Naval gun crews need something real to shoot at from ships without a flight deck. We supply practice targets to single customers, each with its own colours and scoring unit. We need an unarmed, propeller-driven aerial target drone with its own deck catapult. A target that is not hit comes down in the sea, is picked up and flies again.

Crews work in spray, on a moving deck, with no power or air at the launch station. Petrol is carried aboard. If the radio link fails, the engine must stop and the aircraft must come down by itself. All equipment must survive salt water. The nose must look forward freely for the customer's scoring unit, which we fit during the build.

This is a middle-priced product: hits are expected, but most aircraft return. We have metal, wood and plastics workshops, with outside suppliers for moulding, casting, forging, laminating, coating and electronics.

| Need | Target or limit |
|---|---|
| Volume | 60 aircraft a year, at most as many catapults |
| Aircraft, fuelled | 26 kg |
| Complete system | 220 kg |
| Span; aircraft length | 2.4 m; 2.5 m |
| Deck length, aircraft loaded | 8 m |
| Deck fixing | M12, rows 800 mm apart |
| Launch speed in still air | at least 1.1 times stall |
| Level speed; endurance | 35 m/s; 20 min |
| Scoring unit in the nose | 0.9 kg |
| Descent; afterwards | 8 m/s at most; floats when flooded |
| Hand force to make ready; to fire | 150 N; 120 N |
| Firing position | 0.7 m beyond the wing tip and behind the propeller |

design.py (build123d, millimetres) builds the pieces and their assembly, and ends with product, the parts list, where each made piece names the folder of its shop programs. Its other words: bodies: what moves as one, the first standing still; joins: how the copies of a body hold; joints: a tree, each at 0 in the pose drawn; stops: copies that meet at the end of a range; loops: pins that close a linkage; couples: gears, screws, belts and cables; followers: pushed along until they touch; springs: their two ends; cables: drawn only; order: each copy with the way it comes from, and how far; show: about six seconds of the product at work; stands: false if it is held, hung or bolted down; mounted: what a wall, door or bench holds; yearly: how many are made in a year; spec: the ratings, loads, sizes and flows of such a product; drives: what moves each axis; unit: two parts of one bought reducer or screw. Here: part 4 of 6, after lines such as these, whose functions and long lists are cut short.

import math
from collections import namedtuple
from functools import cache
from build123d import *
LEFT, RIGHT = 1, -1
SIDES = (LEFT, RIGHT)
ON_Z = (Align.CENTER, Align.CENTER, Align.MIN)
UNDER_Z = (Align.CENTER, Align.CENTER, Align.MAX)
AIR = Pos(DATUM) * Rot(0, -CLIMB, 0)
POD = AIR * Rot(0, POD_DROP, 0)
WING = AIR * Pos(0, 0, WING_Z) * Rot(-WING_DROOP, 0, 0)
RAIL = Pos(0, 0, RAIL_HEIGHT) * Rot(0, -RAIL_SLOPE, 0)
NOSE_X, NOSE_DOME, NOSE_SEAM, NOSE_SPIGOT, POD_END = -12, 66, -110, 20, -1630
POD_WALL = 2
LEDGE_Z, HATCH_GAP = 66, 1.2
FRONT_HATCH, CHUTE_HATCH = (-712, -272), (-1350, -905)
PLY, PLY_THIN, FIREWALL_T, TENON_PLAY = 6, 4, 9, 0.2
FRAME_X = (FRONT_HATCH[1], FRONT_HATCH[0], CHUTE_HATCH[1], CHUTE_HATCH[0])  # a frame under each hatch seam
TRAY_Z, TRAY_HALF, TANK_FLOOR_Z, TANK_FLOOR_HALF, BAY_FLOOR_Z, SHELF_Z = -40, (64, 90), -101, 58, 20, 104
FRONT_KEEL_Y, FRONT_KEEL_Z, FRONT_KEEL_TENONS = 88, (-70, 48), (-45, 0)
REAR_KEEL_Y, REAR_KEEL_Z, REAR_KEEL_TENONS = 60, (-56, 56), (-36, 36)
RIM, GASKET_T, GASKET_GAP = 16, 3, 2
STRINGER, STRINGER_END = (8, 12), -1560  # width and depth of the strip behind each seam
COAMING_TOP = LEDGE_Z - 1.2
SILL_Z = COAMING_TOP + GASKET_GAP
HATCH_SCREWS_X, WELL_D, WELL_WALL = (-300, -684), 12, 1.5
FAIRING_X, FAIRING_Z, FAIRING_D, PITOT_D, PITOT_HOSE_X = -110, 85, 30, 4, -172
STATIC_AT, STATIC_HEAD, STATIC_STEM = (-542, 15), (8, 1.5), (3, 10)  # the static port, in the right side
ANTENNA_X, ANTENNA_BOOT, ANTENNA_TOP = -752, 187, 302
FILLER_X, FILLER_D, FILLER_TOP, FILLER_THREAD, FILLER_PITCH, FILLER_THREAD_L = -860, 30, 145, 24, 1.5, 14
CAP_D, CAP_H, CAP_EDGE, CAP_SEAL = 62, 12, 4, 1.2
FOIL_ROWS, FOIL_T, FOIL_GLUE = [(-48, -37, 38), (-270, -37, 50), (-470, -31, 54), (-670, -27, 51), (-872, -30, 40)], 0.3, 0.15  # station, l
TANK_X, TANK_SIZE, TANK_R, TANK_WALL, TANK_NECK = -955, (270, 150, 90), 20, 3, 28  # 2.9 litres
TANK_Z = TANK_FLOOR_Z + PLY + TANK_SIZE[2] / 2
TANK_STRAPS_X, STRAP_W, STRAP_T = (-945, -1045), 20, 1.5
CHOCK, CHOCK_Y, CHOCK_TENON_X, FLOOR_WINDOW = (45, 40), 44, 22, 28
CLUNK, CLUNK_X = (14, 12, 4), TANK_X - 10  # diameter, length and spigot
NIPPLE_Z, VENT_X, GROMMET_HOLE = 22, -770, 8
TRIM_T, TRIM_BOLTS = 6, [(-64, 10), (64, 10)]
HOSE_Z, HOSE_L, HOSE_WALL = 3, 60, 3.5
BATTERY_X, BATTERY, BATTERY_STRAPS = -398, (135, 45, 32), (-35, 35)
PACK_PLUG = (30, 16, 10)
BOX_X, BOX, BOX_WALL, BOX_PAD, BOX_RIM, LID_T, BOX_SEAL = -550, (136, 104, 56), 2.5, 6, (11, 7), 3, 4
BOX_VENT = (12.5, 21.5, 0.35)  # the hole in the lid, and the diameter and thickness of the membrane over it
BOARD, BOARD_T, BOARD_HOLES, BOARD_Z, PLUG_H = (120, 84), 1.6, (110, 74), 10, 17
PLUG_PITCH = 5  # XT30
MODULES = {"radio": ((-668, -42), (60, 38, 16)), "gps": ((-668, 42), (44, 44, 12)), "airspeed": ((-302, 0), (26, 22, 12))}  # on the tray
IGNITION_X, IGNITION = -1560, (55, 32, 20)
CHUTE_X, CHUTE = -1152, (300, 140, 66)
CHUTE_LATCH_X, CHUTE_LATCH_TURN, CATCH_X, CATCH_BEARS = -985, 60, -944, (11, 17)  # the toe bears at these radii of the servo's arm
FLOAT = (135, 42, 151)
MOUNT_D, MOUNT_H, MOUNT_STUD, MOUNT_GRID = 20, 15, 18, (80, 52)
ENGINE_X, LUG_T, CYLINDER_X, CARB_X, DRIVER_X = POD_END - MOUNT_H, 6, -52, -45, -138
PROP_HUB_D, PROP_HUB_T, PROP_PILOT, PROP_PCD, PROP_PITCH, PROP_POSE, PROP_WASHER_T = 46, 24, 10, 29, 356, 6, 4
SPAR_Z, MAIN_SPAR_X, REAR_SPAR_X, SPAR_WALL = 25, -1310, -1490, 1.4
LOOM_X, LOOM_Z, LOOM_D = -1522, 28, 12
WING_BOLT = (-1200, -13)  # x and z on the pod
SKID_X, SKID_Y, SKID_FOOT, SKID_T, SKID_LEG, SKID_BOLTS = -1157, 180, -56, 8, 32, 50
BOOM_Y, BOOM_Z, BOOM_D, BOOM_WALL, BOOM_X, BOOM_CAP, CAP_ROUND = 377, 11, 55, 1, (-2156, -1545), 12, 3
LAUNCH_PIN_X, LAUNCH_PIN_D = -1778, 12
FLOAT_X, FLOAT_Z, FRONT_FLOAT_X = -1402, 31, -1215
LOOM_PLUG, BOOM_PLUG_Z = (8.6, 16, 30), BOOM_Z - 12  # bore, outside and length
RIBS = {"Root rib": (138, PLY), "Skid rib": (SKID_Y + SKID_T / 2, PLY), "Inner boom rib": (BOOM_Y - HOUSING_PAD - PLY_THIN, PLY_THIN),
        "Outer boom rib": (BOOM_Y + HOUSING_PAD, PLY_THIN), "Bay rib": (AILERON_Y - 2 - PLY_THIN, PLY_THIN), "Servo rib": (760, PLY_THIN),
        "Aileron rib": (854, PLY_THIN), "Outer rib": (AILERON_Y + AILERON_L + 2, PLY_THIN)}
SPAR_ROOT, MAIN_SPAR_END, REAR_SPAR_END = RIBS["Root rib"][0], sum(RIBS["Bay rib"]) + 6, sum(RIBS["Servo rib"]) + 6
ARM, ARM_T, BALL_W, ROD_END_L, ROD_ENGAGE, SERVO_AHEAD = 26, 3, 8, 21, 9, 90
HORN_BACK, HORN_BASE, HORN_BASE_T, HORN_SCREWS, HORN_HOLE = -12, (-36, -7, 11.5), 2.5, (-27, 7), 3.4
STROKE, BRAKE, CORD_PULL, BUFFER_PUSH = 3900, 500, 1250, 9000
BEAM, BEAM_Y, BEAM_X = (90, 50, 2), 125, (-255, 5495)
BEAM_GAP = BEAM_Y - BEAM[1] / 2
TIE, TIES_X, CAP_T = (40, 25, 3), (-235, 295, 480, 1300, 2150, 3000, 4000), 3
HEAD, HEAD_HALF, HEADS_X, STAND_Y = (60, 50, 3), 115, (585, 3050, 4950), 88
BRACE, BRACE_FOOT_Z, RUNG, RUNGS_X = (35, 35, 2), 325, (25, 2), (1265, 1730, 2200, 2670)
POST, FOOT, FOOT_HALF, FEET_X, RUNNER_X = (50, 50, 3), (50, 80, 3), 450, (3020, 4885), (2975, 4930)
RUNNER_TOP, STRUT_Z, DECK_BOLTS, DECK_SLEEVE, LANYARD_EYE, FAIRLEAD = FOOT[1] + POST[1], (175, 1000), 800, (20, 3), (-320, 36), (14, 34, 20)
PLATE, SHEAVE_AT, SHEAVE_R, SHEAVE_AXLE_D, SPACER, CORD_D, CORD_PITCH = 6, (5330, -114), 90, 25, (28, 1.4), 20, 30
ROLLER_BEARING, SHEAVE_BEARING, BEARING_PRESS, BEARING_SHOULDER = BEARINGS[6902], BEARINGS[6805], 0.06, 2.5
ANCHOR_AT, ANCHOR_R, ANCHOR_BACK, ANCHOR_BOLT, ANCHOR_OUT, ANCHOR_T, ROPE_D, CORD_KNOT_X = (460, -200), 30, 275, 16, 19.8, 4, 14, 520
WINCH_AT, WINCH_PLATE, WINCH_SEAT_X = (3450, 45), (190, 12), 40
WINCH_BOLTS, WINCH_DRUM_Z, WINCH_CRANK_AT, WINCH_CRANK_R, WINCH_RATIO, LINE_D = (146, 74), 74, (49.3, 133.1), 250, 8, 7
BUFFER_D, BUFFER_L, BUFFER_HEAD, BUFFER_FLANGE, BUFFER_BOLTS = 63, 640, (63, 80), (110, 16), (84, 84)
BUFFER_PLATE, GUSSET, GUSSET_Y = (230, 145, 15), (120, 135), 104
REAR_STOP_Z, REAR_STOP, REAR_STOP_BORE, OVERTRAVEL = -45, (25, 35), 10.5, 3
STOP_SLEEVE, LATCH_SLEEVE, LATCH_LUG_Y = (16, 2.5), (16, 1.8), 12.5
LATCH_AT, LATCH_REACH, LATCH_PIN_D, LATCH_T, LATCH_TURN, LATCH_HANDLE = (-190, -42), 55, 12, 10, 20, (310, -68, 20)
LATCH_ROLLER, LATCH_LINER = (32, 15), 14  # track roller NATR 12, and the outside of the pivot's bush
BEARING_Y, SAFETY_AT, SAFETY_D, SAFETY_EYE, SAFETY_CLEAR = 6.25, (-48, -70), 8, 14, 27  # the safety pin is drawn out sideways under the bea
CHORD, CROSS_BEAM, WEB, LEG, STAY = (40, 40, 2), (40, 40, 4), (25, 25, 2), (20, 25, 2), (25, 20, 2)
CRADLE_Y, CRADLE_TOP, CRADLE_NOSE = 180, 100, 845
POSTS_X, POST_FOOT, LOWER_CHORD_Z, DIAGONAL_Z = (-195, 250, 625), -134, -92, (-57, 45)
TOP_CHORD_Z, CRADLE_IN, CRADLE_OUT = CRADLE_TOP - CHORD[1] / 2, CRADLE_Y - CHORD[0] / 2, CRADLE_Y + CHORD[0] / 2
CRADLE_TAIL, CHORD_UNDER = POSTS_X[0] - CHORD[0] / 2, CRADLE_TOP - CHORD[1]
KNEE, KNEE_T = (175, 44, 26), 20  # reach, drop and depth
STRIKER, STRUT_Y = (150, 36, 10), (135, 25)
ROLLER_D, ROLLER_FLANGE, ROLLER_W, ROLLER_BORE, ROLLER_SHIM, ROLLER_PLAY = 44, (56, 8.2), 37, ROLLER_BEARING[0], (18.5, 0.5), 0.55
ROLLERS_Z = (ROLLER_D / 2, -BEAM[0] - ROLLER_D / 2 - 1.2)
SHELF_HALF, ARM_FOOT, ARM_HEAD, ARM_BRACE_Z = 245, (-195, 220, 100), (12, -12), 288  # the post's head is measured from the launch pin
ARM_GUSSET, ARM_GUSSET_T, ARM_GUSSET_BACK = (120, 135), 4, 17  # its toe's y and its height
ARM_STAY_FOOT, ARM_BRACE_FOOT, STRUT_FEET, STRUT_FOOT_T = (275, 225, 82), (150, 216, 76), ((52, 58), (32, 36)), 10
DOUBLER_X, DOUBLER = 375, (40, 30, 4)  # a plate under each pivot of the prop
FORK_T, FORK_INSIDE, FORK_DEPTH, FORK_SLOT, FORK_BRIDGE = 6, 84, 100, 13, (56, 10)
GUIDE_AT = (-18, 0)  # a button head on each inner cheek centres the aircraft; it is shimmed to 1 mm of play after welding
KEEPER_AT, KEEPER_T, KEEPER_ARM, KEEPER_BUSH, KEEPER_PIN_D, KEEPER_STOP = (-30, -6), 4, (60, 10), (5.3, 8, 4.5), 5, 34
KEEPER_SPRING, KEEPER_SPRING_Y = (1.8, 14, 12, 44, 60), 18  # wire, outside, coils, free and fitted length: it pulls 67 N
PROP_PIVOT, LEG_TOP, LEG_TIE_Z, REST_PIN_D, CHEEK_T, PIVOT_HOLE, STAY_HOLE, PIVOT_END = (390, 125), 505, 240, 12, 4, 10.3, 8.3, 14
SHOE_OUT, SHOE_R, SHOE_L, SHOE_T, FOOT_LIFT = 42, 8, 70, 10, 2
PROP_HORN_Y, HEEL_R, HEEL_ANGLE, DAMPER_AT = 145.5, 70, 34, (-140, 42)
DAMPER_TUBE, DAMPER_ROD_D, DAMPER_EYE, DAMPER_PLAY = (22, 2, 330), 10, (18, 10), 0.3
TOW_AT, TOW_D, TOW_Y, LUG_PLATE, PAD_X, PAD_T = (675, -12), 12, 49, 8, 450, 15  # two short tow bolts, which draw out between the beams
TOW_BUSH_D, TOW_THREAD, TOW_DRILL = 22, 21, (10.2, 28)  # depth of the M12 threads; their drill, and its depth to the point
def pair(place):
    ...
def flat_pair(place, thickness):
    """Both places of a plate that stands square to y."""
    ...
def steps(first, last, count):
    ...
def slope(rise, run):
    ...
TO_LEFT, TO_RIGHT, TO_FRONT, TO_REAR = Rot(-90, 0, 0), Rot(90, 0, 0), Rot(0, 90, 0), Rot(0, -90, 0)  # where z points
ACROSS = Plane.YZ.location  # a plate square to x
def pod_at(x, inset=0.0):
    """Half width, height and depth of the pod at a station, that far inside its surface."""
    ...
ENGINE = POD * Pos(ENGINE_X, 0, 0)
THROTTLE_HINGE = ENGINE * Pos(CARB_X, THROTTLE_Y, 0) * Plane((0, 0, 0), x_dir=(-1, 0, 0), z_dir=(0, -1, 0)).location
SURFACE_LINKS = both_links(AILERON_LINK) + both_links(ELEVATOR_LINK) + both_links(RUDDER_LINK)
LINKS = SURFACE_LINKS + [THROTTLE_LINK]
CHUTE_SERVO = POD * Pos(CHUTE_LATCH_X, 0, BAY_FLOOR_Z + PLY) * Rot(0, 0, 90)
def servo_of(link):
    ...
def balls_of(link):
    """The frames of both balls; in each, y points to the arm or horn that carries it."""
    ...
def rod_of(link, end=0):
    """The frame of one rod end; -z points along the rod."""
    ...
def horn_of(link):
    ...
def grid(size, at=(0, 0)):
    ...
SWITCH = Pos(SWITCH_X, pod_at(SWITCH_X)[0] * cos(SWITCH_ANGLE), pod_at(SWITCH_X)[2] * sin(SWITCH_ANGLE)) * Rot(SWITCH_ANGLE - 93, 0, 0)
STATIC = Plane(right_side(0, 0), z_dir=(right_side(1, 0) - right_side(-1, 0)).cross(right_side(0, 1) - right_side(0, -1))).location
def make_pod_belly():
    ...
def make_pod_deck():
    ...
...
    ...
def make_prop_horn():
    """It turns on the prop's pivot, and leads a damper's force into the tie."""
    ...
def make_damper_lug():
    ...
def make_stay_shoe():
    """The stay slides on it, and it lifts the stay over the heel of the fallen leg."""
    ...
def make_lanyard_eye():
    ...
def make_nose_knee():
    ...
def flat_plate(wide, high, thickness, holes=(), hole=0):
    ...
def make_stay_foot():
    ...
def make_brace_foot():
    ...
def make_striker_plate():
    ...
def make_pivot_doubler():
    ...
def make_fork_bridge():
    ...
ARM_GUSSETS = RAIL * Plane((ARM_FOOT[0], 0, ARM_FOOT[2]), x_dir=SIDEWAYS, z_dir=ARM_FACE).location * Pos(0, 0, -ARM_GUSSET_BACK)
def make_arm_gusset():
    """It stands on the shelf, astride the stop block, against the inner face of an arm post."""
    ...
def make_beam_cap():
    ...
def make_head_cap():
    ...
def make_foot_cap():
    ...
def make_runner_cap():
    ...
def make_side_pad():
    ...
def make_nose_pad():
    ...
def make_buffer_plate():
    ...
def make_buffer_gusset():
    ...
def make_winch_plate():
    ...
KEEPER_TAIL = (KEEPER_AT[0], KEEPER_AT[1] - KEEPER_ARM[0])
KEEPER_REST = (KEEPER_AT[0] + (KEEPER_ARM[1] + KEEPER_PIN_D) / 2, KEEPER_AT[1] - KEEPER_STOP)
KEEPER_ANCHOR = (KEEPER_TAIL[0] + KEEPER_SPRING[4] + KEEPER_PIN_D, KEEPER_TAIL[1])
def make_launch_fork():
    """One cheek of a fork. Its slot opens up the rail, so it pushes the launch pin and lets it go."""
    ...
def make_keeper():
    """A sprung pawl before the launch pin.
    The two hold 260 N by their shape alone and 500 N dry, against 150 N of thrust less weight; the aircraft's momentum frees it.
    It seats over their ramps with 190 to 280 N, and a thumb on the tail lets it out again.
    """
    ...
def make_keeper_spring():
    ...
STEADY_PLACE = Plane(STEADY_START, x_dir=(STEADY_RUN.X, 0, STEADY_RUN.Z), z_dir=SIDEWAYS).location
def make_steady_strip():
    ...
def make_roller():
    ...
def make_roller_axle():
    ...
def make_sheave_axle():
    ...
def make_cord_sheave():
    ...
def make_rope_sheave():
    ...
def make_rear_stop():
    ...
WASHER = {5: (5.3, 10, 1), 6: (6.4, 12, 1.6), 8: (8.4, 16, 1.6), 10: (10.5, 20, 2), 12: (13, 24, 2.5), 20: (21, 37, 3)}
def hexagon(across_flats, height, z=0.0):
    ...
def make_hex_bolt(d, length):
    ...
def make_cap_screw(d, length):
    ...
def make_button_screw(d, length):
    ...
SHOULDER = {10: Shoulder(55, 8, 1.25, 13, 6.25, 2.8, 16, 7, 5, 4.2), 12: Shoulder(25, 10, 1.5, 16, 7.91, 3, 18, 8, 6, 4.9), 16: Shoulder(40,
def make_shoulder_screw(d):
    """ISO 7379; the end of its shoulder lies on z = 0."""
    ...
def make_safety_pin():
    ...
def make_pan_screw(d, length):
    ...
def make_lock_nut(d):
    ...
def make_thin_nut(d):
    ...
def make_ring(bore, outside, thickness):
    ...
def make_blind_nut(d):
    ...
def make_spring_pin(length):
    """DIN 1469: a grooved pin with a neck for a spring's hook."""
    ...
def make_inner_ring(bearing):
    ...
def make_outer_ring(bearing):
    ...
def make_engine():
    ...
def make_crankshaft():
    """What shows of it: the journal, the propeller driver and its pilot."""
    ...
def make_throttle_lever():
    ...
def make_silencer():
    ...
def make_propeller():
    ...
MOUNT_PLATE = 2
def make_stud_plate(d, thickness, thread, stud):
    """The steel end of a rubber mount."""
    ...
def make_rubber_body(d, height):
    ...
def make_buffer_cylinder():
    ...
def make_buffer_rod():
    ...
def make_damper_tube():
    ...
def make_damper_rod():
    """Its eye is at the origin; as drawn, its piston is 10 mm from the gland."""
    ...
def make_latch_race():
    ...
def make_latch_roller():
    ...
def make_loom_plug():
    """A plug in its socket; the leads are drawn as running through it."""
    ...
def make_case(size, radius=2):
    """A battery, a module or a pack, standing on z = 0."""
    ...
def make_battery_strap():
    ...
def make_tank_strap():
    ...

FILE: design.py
def make_hose_clip():
    outside = FILLER_D / 2 + HOSE_WALL
    with BuildPart() as clip:
        add(make_ring(2 * outside, 2 * outside + 1.4, 9))
        with Locations(Pos(outside + 4.4, 0, 4.5) * TO_LEFT):
            Cylinder(4, 18)  # worm
    return clip.part


NIPPLE_L, GROMMET_LIP = 16, 2


def make_grommet(wall, hole=GROMMET_HOLE, bore=5):
    with BuildPart() as grommet:
        with BuildSketch(Plane.XZ):
            neck = hole / 2
            Polygon((bore / 2, GROMMET_LIP), (neck + 2, GROMMET_LIP), (neck + 2, 0), (neck, 0), (neck, -wall), (neck + 1, -wall), (neck - 0.5, -wall - GROMMET_LIP),
                    (bore / 2, -wall - GROMMET_LIP), align=None)
        revolve(axis=Axis.Z)
    return grommet.part


def make_clunk():
    d, length, spigot = CLUNK
    with BuildPart() as clunk:
        Cylinder(d / 2, length, align=UNDER_Z)
        fillet(clunk.edges().filter_by(GeomType.CIRCLE), 2)
        Cylinder(2.25, spigot, align=ON_Z)
        with Locations((0, 0, spigot)):
            Hole(1.5, length)
    return clunk.part


def make_pack_plug():
    """A plug in its socket; the leads are drawn as running through it"""
    with BuildPart() as plug_body:
        add(make_case(PACK_PLUG))
        with BuildSketch(Plane.YZ):
            with Locations((0, PACK_PLUG[2] / 2)):
                SlotCenterToCenter(PLUG_PITCH, 4)
        extrude(amount=PACK_PLUG[0], both=True, mode=Mode.SUBTRACT)
    return plug_body.part


def make_box_vent():
    _, outside, thickness = BOX_VENT
    with BuildPart() as membrane:
        Cylinder(outside / 2, thickness, align=ON_Z)
    return membrane.part


def make_fairlead():
    with BuildPart() as bush:
        add(make_ring(*FAIRLEAD))
        fillet(bush.edges().filter_by(GeomType.CIRCLE), 4.8)
    return bush.part


def make_static_port():
    with BuildPart() as port:
        Cylinder(STATIC_HEAD[0] / 2, STATIC_HEAD[1], align=ON_Z)
        fillet(port.edges().sort_by(Axis.Z)[-1], 1.2)
        Cylinder(STATIC_STEM[0] / 2, STATIC_STEM[1], align=UNDER_Z)
        Hole(0.5)
    return port.part


def make_nipple():
    with BuildPart() as nipple:
        Cylinder(2.55, 9, align=UNDER_Z)
        Cylinder(2.25, NIPPLE_L, align=UNDER_Z)
        Cylinder(5, 1.5, align=ON_Z)
        Cylinder(2.25, NIPPLE_L, align=ON_Z)
        Hole(1.5)
    return nipple.part


SOCKET_TOP, BOOT_Z = 156, 141


def make_antenna_socket():
    with BuildPart() as socket:
        add(hexagon(16, 5))
        Cylinder(6, SOCKET_TOP - SHELF_Z - PLY, align=ON_Z)
        Cylinder(6, PLY + 10, align=UNDER_Z)
    return socket.part


def make_antenna_boot():
    with BuildPart() as boot:
        with BuildSketch(Plane.XZ):
            Polygon((6, BOOT_Z), (11, BOOT_Z), (8.5, BOOT_Z + 12), (7.5, ANTENNA_BOOT), (0, ANTENNA_BOOT), (0, SOCKET_TOP), (6, SOCKET_TOP), align=None)
        revolve(axis=Axis.Z)
    return boot.part


def make_antenna_whip():
    with BuildPart() as whip:
        with BuildSketch(Plane.XZ):
            Polygon((0, ANTENNA_BOOT), (7, ANTENNA_BOOT), (7, ANTENNA_BOOT + 55), (4.5, ANTENNA_BOOT + 70), (4, ANTENNA_TOP), (0, ANTENNA_TOP), align=None)
        revolve(axis=Axis.Z)
        fillet(whip.edges().filter_by(GeomType.CIRCLE).sort_by(Axis.Z)[-1], 3)
    return whip.part


SWITCH_CASE, SWITCH_PIVOT, SWITCH_THROW, SWITCH_SEAL = (29, 19, 20), 8, 26, (12, 20, 1.5)
SWITCH_TAGS = [(x, y, -SWITCH_CASE[2] - 8) for y in (-5.25, 5.25) for x in (-9.5, 0)]


def make_switch_body():
    with BuildPart() as body:
        Box(*SWITCH_CASE, align=UNDER_Z)
        Cylinder(6, 12, align=ON_Z)
        with Locations(*SWITCH_TAGS):
            Box(0.8, 6.3, 8, align=ON_Z)
        with Locations((0, 0, SWITCH_PIVOT)):
            Sphere(4.35, mode=Mode.SUBTRACT)
            Cone(3.2, 4.4, 4, align=ON_Z, mode=Mode.SUBTRACT)
    return body.part


def make_switch_lever():
    with BuildPart() as lever:
        Sphere(4.3)
        Cone(2, 3, 18.5, align=ON_Z)
        with Locations((0, 0, 18.5)):
            Sphere(3)
    return lever.part


WINCH_SIDE, WINCH_T, WINCH_SHAFT, WINCH_BASE, WINCH_CORE, WINCH_FLANGE = 54, 4, 16, 166, 54, 130


def make_winch_frame():
    (x, z), half = WINCH_CRANK_AT, WINCH_BASE / 2
    with BuildPart() as frame:
        with BuildSketch(Plane.XZ.offset(-WINCH_SIDE)):
            Polygon((-half, 0), (half, 0), (half, 16), (x + 18, z + 18), (x - 14, z + 18), (-34, WINCH_DRUM_Z + 24), (-half, 16), align=None)
            with Locations((0, WINCH_DRUM_Z), WINCH_CRANK_AT):
                Circle(WINCH_SHAFT / 2 + 0.1, mode=Mode.SUBTRACT)
        extrude(amount=WINCH_T)
        mirror(about=Plane.XZ)
        add(flat_plate(WINCH_BASE, 2 * WINCH_SIDE, WINCH_T, grid(WINCH_BOLTS), 11))
        for grow, deep, mode in ((0, 18, Mode.ADD), (2, 16, Mode.SUBTRACT)):  # cover of the gears
            with BuildSketch(Plane.XZ.offset(WINCH_SIDE)):
                with Locations((0, WINCH_DRUM_Z)):
                    Circle(67 - grow)
                with Locations(WINCH_CRANK_AT):
                    Circle(17 - grow)
            extrude(amount=deep, mode=mode)
    return frame.part


def make_winch_drum():
    core, flange, shaft = WINCH_CORE / 2, WINCH_FLANGE / 2, WINCH_SHAFT / 2
    with BuildPart() as drum:
        with BuildSketch():
            Polygon((0, -67), (61.6, -67), (61.6, -57), (shaft, -57), (shaft, -49.7), (flange, -49.7), (flange, -46), (core, -46), (core, 32), (flange, 32), (flange, 35),
                    (shaft, 35), (shaft, 57), (0, 57), align=None)  # gear wheel, flanges and core
        revolve(axis=Axis.Y)
    return drum.part


def make_winch_crank():
    shaft, face, hub = WINCH_SHAFT / 2, WINCH_SIDE + 0.3, WINCH_SIDE + 26
    with BuildPart() as crank:
        with BuildSketch():
            Polygon((0, -67), (14, -67), (14, -face), (shaft, -face), (shaft, face), (36, face), (36, face + 8), (26, face + 8), (26, hub), (0, hub), align=None)  # pinion, shaft and load brake
        revolve(axis=Axis.Y)
        with BuildSketch(Plane.XZ.offset(-hub)):
            with Locations((0, -WINCH_CRANK_R / 2)):
                SlotCenterToCenter(WINCH_CRANK_R, 28, rotation=90)
        extrude(amount=-8)
        with Locations(Pos(0, hub + 8, -WINCH_CRANK_R) * TO_LEFT):
            Cylinder(14, 110, align=ON_Z)
    return crank.part


CORD_RUN = Vector(SHEAVE_AT[0] - TOW_AT[0], 0, SHEAVE_AT[1] + SHEAVE_R + 0.05 - TOW_AT[1])


def make_elastic_cord():
    """Its eye on the tow bush and its run to the sheave."""
    eye = (TOW_BUSH_D + CORD_D) / 2 + 0.05
    with BuildPart() as cord:
        Torus(eye, CORD_D / 2 - 0.02, rotation=(90, 0, 0))
        with Locations((0, 0, eye + 2)):
            Cylinder(CORD_D / 2 - 0.05, CORD_RUN.length - eye - 2, align=ON_Z)
    return cord.part


def make_warning_flag():
    """A streamer, rolled round the end of the latch's handle."""
    with BuildPart() as flag:
        for x, high, wide, turn in ((-16, 18, 14, 0), (15, 25, 20, 15), (50, 27, 22, -10), (88, 15, 12, 20)):
            with BuildSketch(Plane.YZ.offset(x)):
                Ellipse(high, wide, rotation=turn)
        loft()
        with BuildSketch():
            with Locations((-20, 0)):
                SlotCenterToCenter(40, LATCH_HANDLE[2] + 0.1)
        extrude(amount=LATCH_T / 2 + 0.05, both=True, mode=Mode.SUBTRACT)
    return flag.part

# ================================================================ where the copies go
def upright(frame, x, y, z, thickness):
    """A plate drawn in the side view, with its inner face at y: its place on the left and on the right."""
    return flat_pair(frame * Pos(x, y + thickness, z) * TO_RIGHT, thickness)


def rib_places(name):
    return upright(AIR, 0, RIBS[name][0], 0, RIBS[name][1])


def both(frame, length):
    return pair(frame * length.place)


def screw_down(place, spots, z):
    return [place * Pos(x, y, z) for x, y in spots]


def through(frame, x, y, z):
    """A bolt whose head is at y and whose shank points to the right, or the nut that it meets at -y."""
    return frame * Pos(x, y, z) * (TO_LEFT if y > 0 else TO_RIGHT)


TRAY, TANK = POD * Pos(0, 0, TRAY_Z + PLY), POD * Pos(TANK_X, 0, TANK_Z)
HINGE = POD * Pos(CHUTE_HATCH[0] + HATCH_GAP, 0, pod_at(CHUTE_HATCH[0])[1] - POD_WALL + 0.5)  # the parachute hatch's rear edge, where it lies on the spar frame
BOX_PLACE = TRAY * Pos(BOX_X, 0, BOX_PAD)
BOARD_PLACE, SWITCH_BODY = BOX_PLACE * Pos(0, 0, BOARD_Z), POD * SWITCH * Pos(0, 0, -POD_WALL - SWITCH_SEAL[2] - 0.1)
SWITCH_LEVER = SWITCH_BODY * Pos(0, 0, SWITCH_PIVOT) * Rot(0, -SWITCH_THROW / 2, 0)
IGNITION_PLACE = POD * Pos(IGNITION_X, -REAR_KEEL_Y, 0) * TO_LEFT
NIPPLES = [TANK * port * Pos(0, 0, GROMMET_LIP) for port in TANK_PORTS]
CLUNK_PLACE = POD * Pos(CLUNK_X, 0, TANK_FLOOR_Z + PLY + TANK_WALL + CLUNK[0] / 2 + 0.1) * TO_FRONT
CHOCK_PLACES = [POD * Pos(x, side * (CHOCK_Y + PLY / 2), TANK_FLOOR_Z + PLY) * Rot(0, 0, 90 - 90 * out) * Pos(0, PLY / 2, 0) * TO_RIGHT for x, out in CHOCKS for side in SIDES]
PACKS = [TRAY * Pos(BATTERY_X, side * BATTERY[1] / 2, 0) for side in SIDES]
LEAD_HOLES = {name: POD * Pos(POD_END, *FIREWALL_HOLES[name][:2]) * TO_REAR for name in LEAD_D}
LOOM_PLUGS = [place for at in (Pos(LOOM_X, SPAR_ROOT, LOOM_Z) * TO_RIGHT, Pos(BOOM_X[1], BOOM_Y, BOOM_PLUG_Z) * TO_FRONT) for place in pair(AIR * at)]
MOUNTS = [ENGINE * Pos(0, y, z) * TO_FRONT for y, z in grid(MOUNT_GRID)]
MOUNT_SEATS = [place * Pos(0, 0, MOUNT_H + FIREWALL_T) for place in MOUNTS] + [place * Pos(0, 0, -LUG_T) * OVER for place in MOUNTS]
PROPELLER = ENGINE * Rot(PROP_POSE, 0, 0)
PROP_FACE = PROPELLER * Pos(DRIVER_X - PROP_HUB_T, 0, 0)
WINGS, BOOMS, FINS = pair(WING), pair(AIR * Pos(0, BOOM_Y, BOOM_Z)), pair(FIN)
LAUNCH_PINS = [place * Pos(LAUNCH_PIN_X, 0, 0) * TO_LEFT * Rot(0, 0, 90) for place in BOOMS]
WING_BOLTS = pair(POD * Pos(WING_BOLT[0], FRONT_KEEL_Y, WING_BOLT[1]) * TO_RIGHT)
SKID_SEATS = [place for end in (-1, 1) for place in pair(AIR * Pos(SKID_X + end * SKID_BOLTS / 2, SKID_Y - SKID_T / 2, SPAR_Z) * TO_RIGHT)]
TRIM_SEATS = [POD * Pos(FRAME_X[0] + PLY / 2 + TRIM_T, y, z) * TO_FRONT for y, z in TRIM_BOLTS]
on_fork = lambda spot, out: pair(FORKS * Pos(spot[0], BOOM_Y + FORK_INSIDE / 2 + out, spot[1]) * TO_LEFT)  # from the inside of an outer cheek, pointing outward
KEEPERS, KEEPER_Y = [place * OVER for place in on_fork(KEEPER_AT, 0)], FORK_T + (KEEPER_BUSH[2] - KEEPER_T) / 2
KEEPER_PINS = on_fork(KEEPER_REST, 0) + on_fork(KEEPER_TAIL, KEEPER_Y)
GUIDES = on_fork(GUIDE_AT, -FORK_INSIDE)
GUIDE_NUTS = [seat * Pos(0, 0, -FORK_T) * OVER for seat in GUIDES]
LASHINGS = pair(RAIL * ARM_STAY.place * Pos(0, HALF, ARM_STAY.holes[0][0]) * TO_LEFT)
KEEPER_SPRINGS = pair(FORKS * Pos(KEEPER_TAIL[0] + KEEPER_PIN_D / 2, BOOM_Y + FORK_INSIDE / 2 + KEEPER_SPRING_Y, KEEPER_TAIL[1]) * TO_FRONT)
M5_NUTS = [seat * Pos(0, 0, -grip) * OVER for seats, grip in ((SKID_SEATS, SKID_T + PLY), (TRIM_SEATS, TRIM_T + PLY), (KEEPERS, FORK_T + KEEPER_BUSH[2])) for seat in seats]
FLOATS = [place for at in (Pos(FLOAT_X, sum(RIBS["Skid rib"]) + 0.2, FLOAT_Z) * TO_LEFT, Pos(FLOAT_X, sum(RIBS["Outer boom rib"]) + 0.2, SPAR_Z) * TO_LEFT,
                           Pos(FRONT_FLOAT_X - FLOAT[2] / 2, RIBS["Inner boom rib"][0] - FLOAT[0] / 2 - 0.2, FLOAT_Z) * ACROSS) for place in pair(AIR * at)]
SURFACES = [link.hinge if link.hand == LEFT else link.hinge * OVER for link in SURFACE_LINKS]
SERVOS = [servo_of(link) for link in LINKS] + [CHUTE_SERVO]
BALLS = [ball for link in LINKS for ball in balls_of(link)]
ROD_ENDS = [rod_of(link, end) for link in LINKS for end in (0, 1)]
HORN_SEATS = [place for link in SURFACE_LINKS for place in screw_down(horn_of(link), [(HORN_SCREWS[0], side * HORN_SCREWS[1]) for side in SIDES], HORN_BASE_T)]
COVERED = {hand: [link for link in LINKS if link.hand == hand] for hand in SIDES}
rod_length = lambda link: link.length - 2 * (ROD_END_L - ROD_ENGAGE)

LATCH = RAIL * Pos(LATCH_AT[0], 0, LATCH_AT[1])
LATCH_PIN, SAFETY = LATCH * Pos(LATCH_REACH, 0, 0), through(LATCH, SAFETY_AT[0], BEARING_Y + PLATE, SAFETY_AT[1])
FLAG = LATCH * TO_RIGHT * Rot(0, 0, LATCH_HANDLE[1]) * Pos(LATCH_HANDLE[0], 0, 0)
SHEAVE, ANCHOR = RAIL * Pos(SHEAVE_AT[0], 0, SHEAVE_AT[1]), RAIL * Pos(ANCHOR_AT[0], 0, ANCHOR_AT[1])
CORDS_Y, TOW = (-CORD_PITCH, 0, CORD_PITCH), RAIL * Pos(TOW_AT[0], 0, TOW_AT[1])
TOW_BOLTS = [through(TOW, 0, hand * TOW_Y, 0) for hand in (LEFT, RIGHT)]
WINCH = Pos(WINCH_AT[0], WINCH_AT[1], RUNNER_TOP + POST[1] + WINCH_PLATE[1])
WINCH_SEATS = screw_down(WINCH, grid(WINCH_BOLTS), WINCH_T)
BUFFER_X = CRADLE_NOSE + STRIKER[2] + STROKE + BRAKE + BUFFER_HEAD[1] + BUFFER_FLANGE[1]
BUFFER = RAIL * Pos(BUFFER_X, 0, TOP_CHORD_Z) * TO_REAR
BUFFER_SEATS, EYE = screw_down(BUFFER, grid(BUFFER_BOLTS), BUFFER_FLANGE[1]), Pos(FEET_X[0], LANYARD_EYE[0], FOOT[1])
REAR_STOPS = pair(RAIL * Pos(REAR_STOP_X, BEAM_GAP + BEAM[1], REAR_STOP_Z) * TO_LEFT)
END_POSTS = [RAIL * Pos(x, side * CRADLE_Y, 0) * Rot(0, 0, 90 - 90 * side) * END_POST.place for x in POSTS_X[::2] for side in SIDES]
AXLE_SEATS = [place for x in POSTS_X[::2] for z in ROLLERS_Z for place in pair(RAIL * Pos(x, CRADLE_IN, z) * TO_LEFT)]
ROLLERS = [seat * Pos(0, 0, -ROLLER_PLAY) * OVER for seat in AXLE_SEATS]
ROLLER_BEARINGS = [place * Pos(0, 0, z) for place in ROLLERS for z in (0, ROLLER_W - ROLLER_BEARING[2])]
SHEAVE_BEARINGS = [SHEAVE * Pos(0, y + side * CORD_PITCH / 4 - SHEAVE_BEARING[2] / 2, 0) * TO_LEFT for y in CORDS_Y for side in SIDES]
DAMPER_BOLTS = [place for frame in (DAMPER_FOOT, HEEL) for place in pair(frame * Pos(0, PROP_HORN_Y + PLATE, 0) * TO_LEFT)]
DAMPER_NUTS = [place * Pos(0, 0, -PLATE - WASHER[8][2] - DAMPER_EYE[1] - DAMPER_PLAY) * OVER for place in DAMPER_BOLTS]
LUG_IN, LUG_OUT = CRADLE_Y - LEG[1] / 2 - 1.2 - PLATE, LEG_OUT + 1.2
PIVOT_BOLTS = pair(RAIL * Pos(PROP_PIVOT[0], LUG_OUT + PLATE, PROP_PIVOT[1]) * TO_LEFT)
STAY_BOLTS = pair(STAYS * Pos(0, LEG_OUT + CHEEK_T, 0) * TO_LEFT)
LATCH_BOLT, ANCHOR_SCREW = through(LATCH, 0, BEARING_Y + PLATE, 0), through(ANCHOR, 0, -ANCHOR_OUT, 0)


def shoulder_end(head, d):
    return head * Pos(0, 0, -SHOULDER[d].length)


def on_shoulder(head, d, washer=0):
    """Where a shoulder screw's washer lies, or with washer = 1 its nut: both are drawn against the shoulder."""
    return shoulder_end(head, d) * Pos(0, 0, -washer * WASHER[SHOULDER[d].thread][2]) * OVER


def strut_feet(foot, size):
    return pair(RAIL * Pos(foot[0], CRADLE_OUT + size[0] / 2, foot[2]) * ACROSS)


def cap_places(length, frames):
    """Both ends of each copy of a bar; z points out of it."""
    return [place * end * Pos(0, 0, -CAP_T) for place in frames for end in (OVER, Pos(0, 0, length.length))]


WINCH_SEAT_PLACES = [Pos(WINCH_AT[0] + end * WINCH_SEAT_X, 0, 0) * WINCH_SEAT.place for end in (-1, 1)]
CAPS = {"Beam cap": cap_places(RAIL_BEAM, both(RAIL, RAIL_BEAM)), "Head cap": cap_places(RAIL_HEAD, [RAIL * Pos(x, 0, 0) * RAIL_HEAD.place for x in HEADS_X]),
        "Foot cap": cap_places(STAND_FOOT, [Pos(x, 0, 0) * STAND_FOOT.place for x in FEET_X]),
        "Runner cap": cap_places(RUNNER, pair(RUNNER.place)) + cap_places(WINCH_SEAT, WINCH_SEAT_PLACES)}


if __name__ == "__main__":
    tapping_screw, m3_lock_nut = make_pan_screw(2.9, 9.5), make_lock_nut(3)
    assembly = Compound(children=[
        *[Pos(x, 0, 0) * STAND_FOOT.place * make_stand_foot() for x in FEET_X],  # Stand foot
        *[place * make_runner() for place in pair(RUNNER.place)],  # Runner
        *[place * make_rear_post() for place in pair(REAR_POST.place)],  # Rear post
        *[place * make_front_post() for place in pair(FRONT_POST.place)],  # Front post
        *[place * make_foot_tube() for x in FEET_X for place in both(Pos(x, 0, 0), FOOT_TUBE)],  # Foot tube
        EYE * Pos(0, PLATE / 2, 0) * TO_RIGHT * make_lanyard_eye(),  # Lanyard eye-1
        EYE * Pos(0, FAIRLEAD[2] / 2, LANYARD_EYE[1]) * TO_RIGHT * make_fairlead(),  # Fairlead-1
        *[place * make_stand_strut() for place in pair(STAND_STRUT.place)],  # Stand strut
        *[place * make_ladder_side() for place in pair(LADDER_SIDE.place)],  # Ladder side
        *[Pos(x, 0, along(LADDER_SIDE, x=x).Z) * LADDER_RUNG.place * make_ladder_rung() for x in RUNGS_X],  # Ladder rung
        *[place * make_rail_beam() for place in both(RAIL, RAIL_BEAM)],  # Rail beam
        *[RAIL * Pos(x, 0, 0) * RAIL_TIE.place * make_rail_tie() for x in TIES_X],  # Rail tie
        *[RAIL * Pos(x, 0, 0) * RAIL_HEAD.place * make_rail_head() for x in HEADS_X],  # Rail head
        *[place * make_sheave_cheek() for place in upright(SHEAVE, 0, CHEEK_IN, 0, PLATE)],  # Sheave cheek
        *[place * make_anchor_cheek() for place in upright(ANCHOR, 0, ANCHOR_OUT - ANCHOR_T, 0, ANCHOR_T)],  # Anchor cheek
        *[place * make_latch_bearing() for place in upright(LATCH, 0, BEARING_Y, 0, PLATE)],  # Latch bearing
        RAIL * Pos(BUFFER_X, 0, BUFFER_PLATE[1] / 2) * ACROSS * make_buffer_plate(),  # Buffer plate-1
        *[place * make_buffer_gusset() for place in upright(RAIL, BUFFER_X + BUFFER_PLATE[2], GUSSET_Y, 0, PLATE)],  # Buffer gusset
        *[place * make_winch_seat() for place in WINCH_SEAT_PLACES],  # Winch seat
        *[place * make_beam_cap() for place in CAPS["Beam cap"]],  # Beam cap
        *[place * make_head_cap() for place in CAPS["Head cap"]],  # Head cap
        *[place * make_foot_cap() for place in CAPS["Foot cap"]],  # Foot cap
        *[place * make_runner_cap() for place in CAPS["Runner cap"]],  # Runner cap
        Pos(WINCH_AT[0], 0, RUNNER_TOP + POST[1]) * make_winch_plate(),  # Winch plate-1
        WINCH * make_winch_frame(),  # Winch frame-1
        WINCH * Pos(0, 0, WINCH_DRUM_Z) * make_winch_drum(),  # Winch drum-1
        WINCH * Pos(WINCH_CRANK_AT[0], 0, WINCH_CRANK_AT[1]) * make_winch_crank(),  # Winch crank-1
        *[place * Pos(0, 0, WASHER[10][2]) * make_hex_bolt(10, 16) for place in WINCH_SEATS],  # Winch bolt
        *[SHEAVE * Pos(0, y, 0) * TO_LEFT * make_cord_sheave() for y in CORDS_Y],  # Cord sheave
        *[place * make_inner_ring(SHEAVE_BEARING) for place in SHEAVE_BEARINGS],  # Sheave inner ring
        *[place * make_outer_ring(SHEAVE_BEARING) for place in SHEAVE_BEARINGS],  # Sheave outer ring
        *[SHEAVE * Pos(0, y, 0) * SHEAVE_SPACER.place * make_sheave_spacer() for y in steps(-CORD_PITCH, CORD_PITCH, 4)],  # Sheave spacer
        ANCHOR * TO_LEFT * make_rope_sheave(),  # Rope sheave-1
        *[place * make_cord_spacer() for place in both(SHEAVE, CORD_SPACER)],  # Cord spacer
        SHEAVE * Pos(0, -BEAM_GAP, 0) * TO_LEFT * make_sheave_axle(),  # Sheave axle-1
        through(SHEAVE, 0, BEAM_GAP, 0) * make_ring(*WASHER[20]),  # M20 washer-1
        through(SHEAVE, 0, BEAM_GAP + WASHER[20][2], 0) * make_lock_nut(20),  # M20 lock nut-1
        shoulder_end(ANCHOR_SCREW, ANCHOR_BOLT) * make_shoulder_screw(ANCHOR_BOLT),  # Anchor bolt-1
        on_shoulder(ANCHOR_SCREW, ANCHOR_BOLT) * make_ring(*WASHER[12]),  # M12 washer-1
        BUFFER * make_buffer_cylinder(),  # Buffer cylinder-1
        BUFFER * make_buffer_rod(),  # Buffer rod-1
        *[place * make_hex_bolt(10, 45) for place in BUFFER_SEATS],  # Buffer bolt
        *[place * make_crush_tube() for place in both(RAIL, CRUSH_TUBE)],  # Crush tube
        *[place * make_latch_bush() for place in both(LATCH_PIN, LATCH_BUSH)],  # Latch bush
        LATCH_PIN * TO_LEFT * make_latch_race(),  # Latch race-1
        LATCH_PIN * TO_LEFT * make_latch_roller(),  # Latch roller-1
        TOW * TOW_BUSH.place * make_tow_bush(),  # Tow bush-1
        *[place * make_rear_stop() for place in REAR_STOPS],  # Rear stop
        *[place * Pos(0, 0, REAR_STOP[1]) * make_hex_bolt(10, 100) for place in REAR_STOPS],  # Stop bolt
        LATCH * Pos(0, LATCH_T / 2, 0) * TO_RIGHT * make_latch_lever(),  # Latch lever-1
        LATCH * Pos(0, LATCH_T / 2, 0) * TO_RIGHT * make_ring(LATCH_PIN_D + 0.06, LATCH_LINER, LATCH_T),  # Latch liner-1
        FLAG * make_warning_flag(),  # Warning flag-1
        shoulder_end(LATCH_BOLT, LATCH_PIN_D) * make_shoulder_screw(LATCH_PIN_D),  # Latch pivot-1
        SAFETY * make_safety_pin(),  # Safety pin-1
        through(LATCH_PIN, 0, LATCH_LUG_Y + LUG_PLATE, 0) * make_hex_bolt(12, 60),  # Latch pin-1
        *[place * make_lock_nut(12) for place in (on_shoulder(ANCHOR_SCREW, ANCHOR_BOLT, 1), through(LATCH_PIN, 0, -LATCH_LUG_Y - LUG_PLATE, 0))],  # M12 lock nut

        *[place * make_end_post() for place in END_POSTS],  # End post
        *[place * make_middle_post() for place in both(RAIL, MIDDLE_POST)],  # Middle post
        *[place * make_lower_chord() for place in both(RAIL, LOWER_CHORD)],  # Lower chord
        *[place * make_top_chord() for place in both(RAIL, TOP_CHORD)],  # Top chord
        *[place * make_rear_diagonal() for place in both(RAIL, REAR_DIAGONAL)],  # Rear diagonal
        *[place * make_front_diagonal() for place in both(RAIL, FRONT_DIAGONAL)],  # Front diagonal
        *[place * make_nose_knee() for place in upright(RAIL, POSTS_X[2] + HALF, CRADLE_OUT - KNEE_T, CHORD_UNDER, KNEE_T)],  # Nose knee
        RAIL * NOSE_BEAM.place * make_nose_beam(),  # Nose beam-1
        RAIL * TOW_BEAM.place * make_tow_beam(),  # Tow beam-1
        *[place * make_nose_strut() for place in both(RAIL, NOSE_STRUT)],  # Nose strut
        RAIL * Pos(CRADLE_NOSE, 0, TOP_CHORD_Z) * ACROSS * make_striker_plate(),  # Striker plate-1
        RAIL * ARM_SHELF.place * make_arm_shelf(),  # Arm shelf-1
        both(RAIL, ARM_POST)[0] * make_arm_post_left(),  # Arm post left-1
        both(RAIL, ARM_POST)[1] * make_arm_post_right(),  # Arm post right-1
        both(RAIL, ARM_STAY)[0] * make_arm_stay_left(),  # Arm stay left-1
        both(RAIL, ARM_STAY)[1] * make_arm_stay_right(),  # Arm stay right-1
        both(RAIL, ARM_BRACE)[0] * make_arm_brace_left(),  # Arm brace left-1
        both(RAIL, ARM_BRACE)[1] * make_arm_brace_right(),  # Arm brace right-1
        *[place * make_stay_foot() for place in strut_feet(ARM_STAY_FOOT, STRUT_FEET[0])],  # Stay foot
        *[place * LASHING_SLEEVE.place * make_lashing_sleeve() for place in LASHINGS],  # Lashing sleeve
        *[place * make_hex_bolt(6, 50) for place in LASHINGS],  # Lashing bolt
        *[place * make_pivot_doubler() for place in upright(RAIL, DOUBLER_X, CRADLE_OUT, CRADLE_TOP - DOUBLER[1] / 2, DOUBLER[2])],  # Pivot doubler
        *[place * make_brace_foot() for place in strut_feet(ARM_BRACE_FOOT, STRUT_FEET[1])],  # Brace foot
        *[ARM_GUSSETS * turn * make_arm_gusset() for turn in (Location(), Pos(0, 0, ARM_GUSSET_T) * Rot(0, 180, 0))],  # Arm gusset
        *[place * make_fork_bridge() for place in pair(FORKS * Pos(ARM_HEAD[0], BOOM_Y, -FORK_DEPTH - FORK_BRIDGE[1]))],  # Fork bridge
        *[place * make_launch_fork() for y in (FORK_INSIDE / 2, -FORK_INSIDE / 2 - FORK_T) for place in upright(FORKS, 0, BOOM_Y + y, 0, FORK_T)],  # Launch fork
        *[place * make_keeper() for place in upright(FORKS, 0, BOOM_Y + FORK_INSIDE / 2 + KEEPER_Y, 0, KEEPER_T)],  # Keeper
        *[place * make_ring(*KEEPER_BUSH) for place in on_fork(KEEPER_AT, FORK_T)],  # Keeper bush
        *[place * make_spring_pin(16) for place in KEEPER_PINS],  # Keeper pin
        *[place * make_spring_pin(22) for place in on_fork(KEEPER_ANCHOR, 0)],  # Spring anchor
        *[place * make_keeper_spring() for place in KEEPER_SPRINGS],  # Keeper spring
        *[place * make_button_screw(5, 20) for place in KEEPERS],  # Keeper screw
        *[place * Pos(0, 0, WASHER[8][2]) * make_button_screw(8, 20) for place in GUIDES],  # Guide screw
        *[place * make_latch_lug() for place in upright(LATCH_PIN, 0, LATCH_LUG_Y, 0, LUG_PLATE)],  # Latch lug
        *[place * make_tow_lug() for place in upright(TOW, 0, TOW_Y - LUG_PLATE, 0, LUG_PLATE)],  # Tow lug
        *[place * make_pivot_lug() for y in (LUG_IN, LUG_OUT) for place in upright(RAIL, PROP_PIVOT[0], y, PROP_PIVOT[1], PLATE)],  # Pivot lug
        *[place * make_stop_block() for place in both(RAIL, STOP_BLOCK)],  # Stop block
        *[place * make_side_pad() for place in pair(RAIL * Pos((PAD_X + CRADLE_NOSE - CHORD[0]) / 2, CRADLE_Y, CRADLE_TOP))],  # Side pad

        RAIL * Pos(CRADLE_NOSE - HALF, 0, CRADLE_TOP) * make_nose_pad(),  # Nose pad-1
        *[place * make_hex_bolt(TOW_D, 25) for place in TOW_BOLTS],  # Tow bolt
        *[TOW * Pos(0, y, 0) * Rot(0, slope(CORD_RUN.X, CORD_RUN.Z), 0) * make_elastic_cord() for y in CORDS_Y],  # Elastic cord
        *[place * make_roller() for place in ROLLERS],  # Roller
        *[place * make_inner_ring(ROLLER_BEARING) for place in ROLLER_BEARINGS],  # Roller inner ring
        *[place * make_outer_ring(ROLLER_BEARING) for place in ROLLER_BEARINGS],  # Roller outer ring
        *[place * OVER * make_ring(ROLLER_BORE, *ROLLER_SHIM) for place in AXLE_SEATS],  # Roller shim
        *[place * Pos(0, 0, -ROLLER_W - 2 * ROLLER_PLAY) * make_roller_axle() for place in AXLE_SEATS],  # Roller axle
        *[place * make_ring(*WASHER[10]) for place in [seat * Pos(0, 0, CHORD[1]) for seat in AXLE_SEATS] + WINCH_SEATS + [on_shoulder(LATCH_BOLT, LATCH_PIN_D)]],  # M10 washer
        *[place * make_lock_nut(10) for place in [seat * Pos(0, 0, CHORD[1] + WASHER[10][2]) for seat in AXLE_SEATS] + [stop * Pos(0, 0, -BEAM[1]) * OVER for stop in REAR_STOPS]
          + [seat * Pos(0, 0, -BUFFER_FLANGE[1] - BUFFER_PLATE[2]) * OVER for seat in BUFFER_SEATS] + [on_shoulder(LATCH_BOLT, LATCH_PIN_D, 1)]],  # M10 lock nut
        *[place * make_prop_leg() for place in both(PROP, PROP_LEG)],  # Prop leg
        PROP * PROP_TIE.place * make_prop_tie(),  # Prop tie-1
        *[place * make_prop_horn() for place in upright(PROP, 0, PROP_HORN_Y, 0, PLATE)],  # Prop horn
        *[place * make_damper_lug() for place in upright(DAMPER_FOOT, 0, PROP_HORN_Y, 0, PLATE)],  # Damper lug
        *[place * make_damper_tube() for place in DAMPERS],  # Damper tube
        *[place * Pos(0, 0, DAMPER_RUN.length) * make_damper_rod() for place in DAMPERS],  # Damper rod
        *[place * make_hex_bolt(8, 30) for place in DAMPER_BOLTS],  # Damper bolt
        *[place * make_prop_cheek() for y in (LEG_OUT - LEG[1] - CHEEK_T, LEG_OUT) for place in upright(PROP, 0, y, 0, CHEEK_T)],  # Prop cheek
        *[place * make_rest_pin() for place in both(PROP, REST_PIN)],  # Rest pin
        *[place * make_steady_strip() for place in pair(STEADY_PLACE)],  # Steady strip
        *[place * make_prop_stay() for place in both(STAYS, PROP_STAY)],  # Prop stay
        *[place * make_stay_eye() for place in both(STAYS, STAY_EYE)],  # Stay eye
        STAYS * STAY_TIE.place * make_stay_tie(),  # Stay tie-1
        STAYS * FOOT_BAR.place * make_foot_bar(),  # Foot bar-1
        *[place * make_stay_shoe() for place in upright(STAYS, 0, CRADLE_Y - SHOE_T / 2, -STAY_RUN.length, SHOE_T)],  # Stay shoe
        *[shoulder_end(place, 10) * make_shoulder_screw(10) for place in PIVOT_BOLTS],  # Prop pivot
        *[place * make_ring(*WASHER[8]) for place in [on_shoulder(bolt, 10) for bolt in PIVOT_BOLTS] + [bolt * Pos(0, 0, -PLATE) * OVER for bolt in DAMPER_BOLTS] + GUIDES],  # M8 washer
        *[place * make_hex_bolt(8, 45) for place in STAY_BOLTS],  # Stay bolt
        *[place * make_lock_nut(8) for place in [on_shoulder(bolt, 10, 1) for bolt in PIVOT_BOLTS] + [bolt * Pos(0, 0, -LEG[1] - 2 * CHEEK_T) * OVER for bolt in STAY_BOLTS]
          + DAMPER_NUTS + GUIDE_NUTS],  # M8 lock nut

        POD * make_pod_belly(),  # Pod belly-1
        POD * make_pod_deck(),  # Pod deck-1
        POD * make_front_hatch(),  # Front hatch-1
        POD * make_parachute_hatch(),  # Parachute hatch-1
        POD * make_engine_hatch(),  # Engine hatch-1
        POD * make_engine_rim(),  # Engine rim-1
        POD * make_nose_cap(),  # Nose cap-1
        POD * make_pitot_fairing(),  # Pitot fairing-1
        POD * Pos(FAIRING_X + 3, 0, FAIRING_Z + 6) * TO_FRONT * Pos(0, 0, -38) * make_ring(2, PITOT_D, 38),  # Pitot tube-1
        POD * make_pod_foil_left(),  # Pod foil left-1
        POD * make_pod_foil_right(),  # Pod foil right-1
        POD * STATIC * Pos(0, 0, FOIL_GLUE + FOIL_T + 0.05) * make_static_port(),  # Static port-1
        POD * Pos(FRAME_X[0] - PLY / 2, 0, 0) * ACROSS * make_nose_frame(),  # Nose frame-1
        POD * Pos(FRAME_X[0] + PLY / 2, 0, 0) * ACROSS * make_trim_weight(),  # Trim weight-1
        POD * Pos(FRAME_X[1] - PLY / 2, 0, 0) * ACROSS * make_tray_frame(),  # Tray frame-1
        POD * Pos(FRAME_X[2] - PLY / 2, 0, 0) * ACROSS * make_tank_frame(),  # Tank frame-1
        POD * Pos(FRAME_X[3] - PLY / 2, 0, 0) * ACROSS * make_spar_frame(),  # Spar frame-1
        POD * Pos(POD_END, 0, 0) * ACROSS * make_firewall(),  # Firewall-1
        POD * Pos(0, 0, TRAY_Z) * make_equipment_tray(),  # Equipment tray-1
        POD * Pos(0, 0, TANK_FLOOR_Z) * make_tank_floor(),  # Tank floor-1
        *[place * make_tank_chock() for place in CHOCK_PLACES],  # Tank chock
        *[POD * turn * Pos(0, 0, -STRINGER[1] / 2) * make_seam_stringer() for turn in (Location(), OVER)],  # Seam stringer
        POD * Pos(0, 0, BAY_FLOOR_Z) * make_bay_floor(),  # Bay floor-1
        POD * Pos(0, 0, SHELF_Z) * make_filler_shelf(),  # Filler shelf-1
        *[place * make_front_keel() for place in upright(POD, 0, FRONT_KEEL_Y, 0, PLY)],  # Front keel
        *[place * make_rear_keel() for place in upright(POD, 0, REAR_KEEL_Y, 0, PLY)],  # Rear keel
        POD * Pos(0, 0, COAMING_TOP - PLY) * make_front_coaming(),  # Front coaming-1
        POD * Pos(0, 0, COAMING_TOP) * make_front_gasket(),  # Front gasket-1
        POD * Pos(0, 0, SILL_Z) * make_front_sill(),  # Front sill-1
        POD * FRONT_WELL.place * make_front_well(),  # Front well-1
        POD * REAR_WELL.place * make_rear_well(),  # Rear well-1
        *[POD * Pos(x, 0, COAMING_TOP - PLY) * OVER * make_blind_nut(4) for x in HATCH_SCREWS_X],  # M4 blind nut
        *[POD * Pos(x, 0, SILL_Z + PLY_THIN) * make_cap_screw(4, 16) for x in HATCH_SCREWS_X],  # Hatch screw
        *[POD * Pos(x, 0, COAMING_TOP) * make_ring(6.2, 10, GASKET_GAP) for x in HATCH_SCREWS_X],  # Hatch spacer
        POD * Pos(0, 0, COAMING_TOP - PLY) * make_parachute_coaming(),  # Parachute coaming-1
        POD * Pos(0, 0, COAMING_TOP) * make_parachute_gasket(),  # Parachute gasket-1
        POD * Pos(0, 0, SILL_Z) * make_parachute_sill(),  # Parachute sill-1
        POD * Pos(CATCH_X, 0, SILL_Z) * make_hatch_catch(),  # Hatch catch-1
        POD * make_hatch_tongue(),  # Hatch tongue-1
        POD * Pos(CHUTE_X, 0, BAY_FLOOR_Z + PLY) * make_case(CHUTE, 22),  # Parachute-1
        TANK * make_tank(),  # Tank-1
        *[POD * Pos(x, 0, TANK_Z) * make_tank_strap() for x in TANK_STRAPS_X],  # Tank strap
        *[place * Pos(0, 0, -GROMMET_LIP) * make_grommet(TANK_WALL) for place in NIPPLES],  # Tank grommet
        POD * Pos(VENT_X, 0, -pod_at(VENT_X)[2]) * OVER * make_grommet(POD_WALL),  # Vent grommet-1
        *[place * make_nipple() for place in NIPPLES],  # Nipple
        CLUNK_PLACE * make_clunk(),  # Clunk-1
        POD * Pos(FILLER_X, 0, HOSE_Z) * make_ring(FILLER_D, FILLER_D + 2 * HOSE_WALL, HOSE_L),  # Filler hose-1
        *[POD * Pos(FILLER_X, 0, HOSE_Z + z) * make_hose_clip() for z in (5, HOSE_L - 14)],  # Hose clip
        POD * Pos(FILLER_X, 0, FILLER_FOOT) * make_filler_neck(),  # Filler neck-1
        POD * Pos(FILLER_X, 0, FILLER_TOP) * make_ring(FILLER_THREAD, FILLER_D, 1.5),  # Cap seal-1
        POD * Pos(FILLER_X, 0, FILLER_TOP + CAP_SEAL) * make_filler_cap(),  # Filler cap-1
        POD * Pos(ANTENNA_X, 0, SHELF_Z + PLY) * make_antenna_socket(),  # Antenna socket-1
        POD * Pos(ANTENNA_X, 0, 0) * make_antenna_boot(),  # Antenna boot-1
        POD * Pos(ANTENNA_X, 0, 0) * make_antenna_whip(),  # Antenna whip-1
        SWITCH_BODY * make_switch_body(),  # Switch body-1
        SWITCH_LEVER * make_switch_lever(),  # Switch lever-1
        *[place * make_ring(*SWITCH_SEAL) for place in (SWITCH_BODY, POD * SWITCH * Pos(0, 0, -0.2))],  # Switch seal
        *[place * make_thin_nut(12) for place in (POD * Pos(ANTENNA_X, 0, SHELF_Z) * OVER, POD * SWITCH * Pos(0, 0, SWITCH_SEAL[2] - 0.4))],  # M12 panel nut
        PACKS[0] * make_case(BATTERY),  # Flight battery-1
        PACKS[1] * make_case(BATTERY),  # Ignition battery-1
        *[place * Pos(0, 0, BATTERY[2]) * make_pack_plug() for place in PACKS],  # Pack plug
        *[TRAY * Pos(BATTERY_X + x, 0, 0) * make_battery_strap() for x in BATTERY_STRAPS],  # Battery strap
        TRAY * Pos(BOX_X, 0, 0) * make_isolator_pad(),  # Isolator pad-1
        BOX_PLACE * make_electronics_box(),  # Electronics box-1
        BOX_PLACE * Pos(0, 0, BOX[2] - GASKET_GAP) * make_box_gasket(),  # Box gasket-1
        BOX_PLACE * BOX_PORTS[3] * make_loom_plug(),  # Power plug-1
        BOX_PLACE * Pos(0, 0, BOX[2]) * make_electronics_lid(),  # Electronics lid-1
        BOX_PLACE * Pos(0, 0, BOX[2] + LID_T) * make_box_vent(),  # Box vent-1
        BOARD_PLACE * make_flight_board(),  # Flight board-1
        TRAY * Pos(*MODULES["radio"][0]) * make_case(MODULES["radio"][1]),  # Radio-1
        TRAY * Pos(*MODULES["gps"][0]) * make_case(MODULES["gps"][1]),  # Satellite receiver-1
        TRAY * Pos(*MODULES["airspeed"][0]) * make_case(MODULES["airspeed"][1]),  # Airspeed sensor-1
        IGNITION_PLACE * make_case(IGNITION),  # Ignition unit-1
        LEAD_HOLES["spark"] * make_grommet(FIREWALL_T, FIREWALL_HOLES["spark"][2], LEAD_D["spark"]),  # Spark grommet-1
        LEAD_HOLES["pickup"] * make_grommet(FIREWALL_T, FIREWALL_HOLES["pickup"][2], LEAD_D["pickup"]),  # Pickup grommet-1
        ENGINE * make_engine(),  # Engine-1
        PROPELLER * make_crankshaft(),  # Crankshaft-1
        THROTTLE_HINGE * make_throttle_lever(),  # Throttle lever-1
        ENGINE * make_silencer(),  # Silencer-1
        *[place * make_stud_plate(MOUNT_D, MOUNT_PLATE, 6, MOUNT_STUD) for place in [mount * Pos(0, 0, MOUNT_H) * OVER for mount in MOUNTS] + MOUNTS],  # Mount plate
        *[place * Pos(0, 0, MOUNT_PLATE) * make_rubber_body(MOUNT_D, MOUNT_H - 2 * MOUNT_PLATE) for place in MOUNTS],  # Mount rubber
        *[place * make_ring(*WASHER[6]) for place in MOUNT_SEATS + WING_BOLTS],  # M6 washer
        *[place * make_lock_nut(6) for place in [seat * Pos(0, 0, WASHER[6][2]) for seat in MOUNT_SEATS] + [bolt * Pos(0, 0, -CHORD[1]) * OVER for bolt in LASHINGS]],  # M6 lock nut
        PROPELLER * Pos(DRIVER_X - PROP_HUB_T / 2, 0, 0) * make_propeller(),  # Propeller-1
        PROP_FACE * TO_REAR * Rot(0, 0, 45) * make_propeller_washer(),  # Propeller washer-1
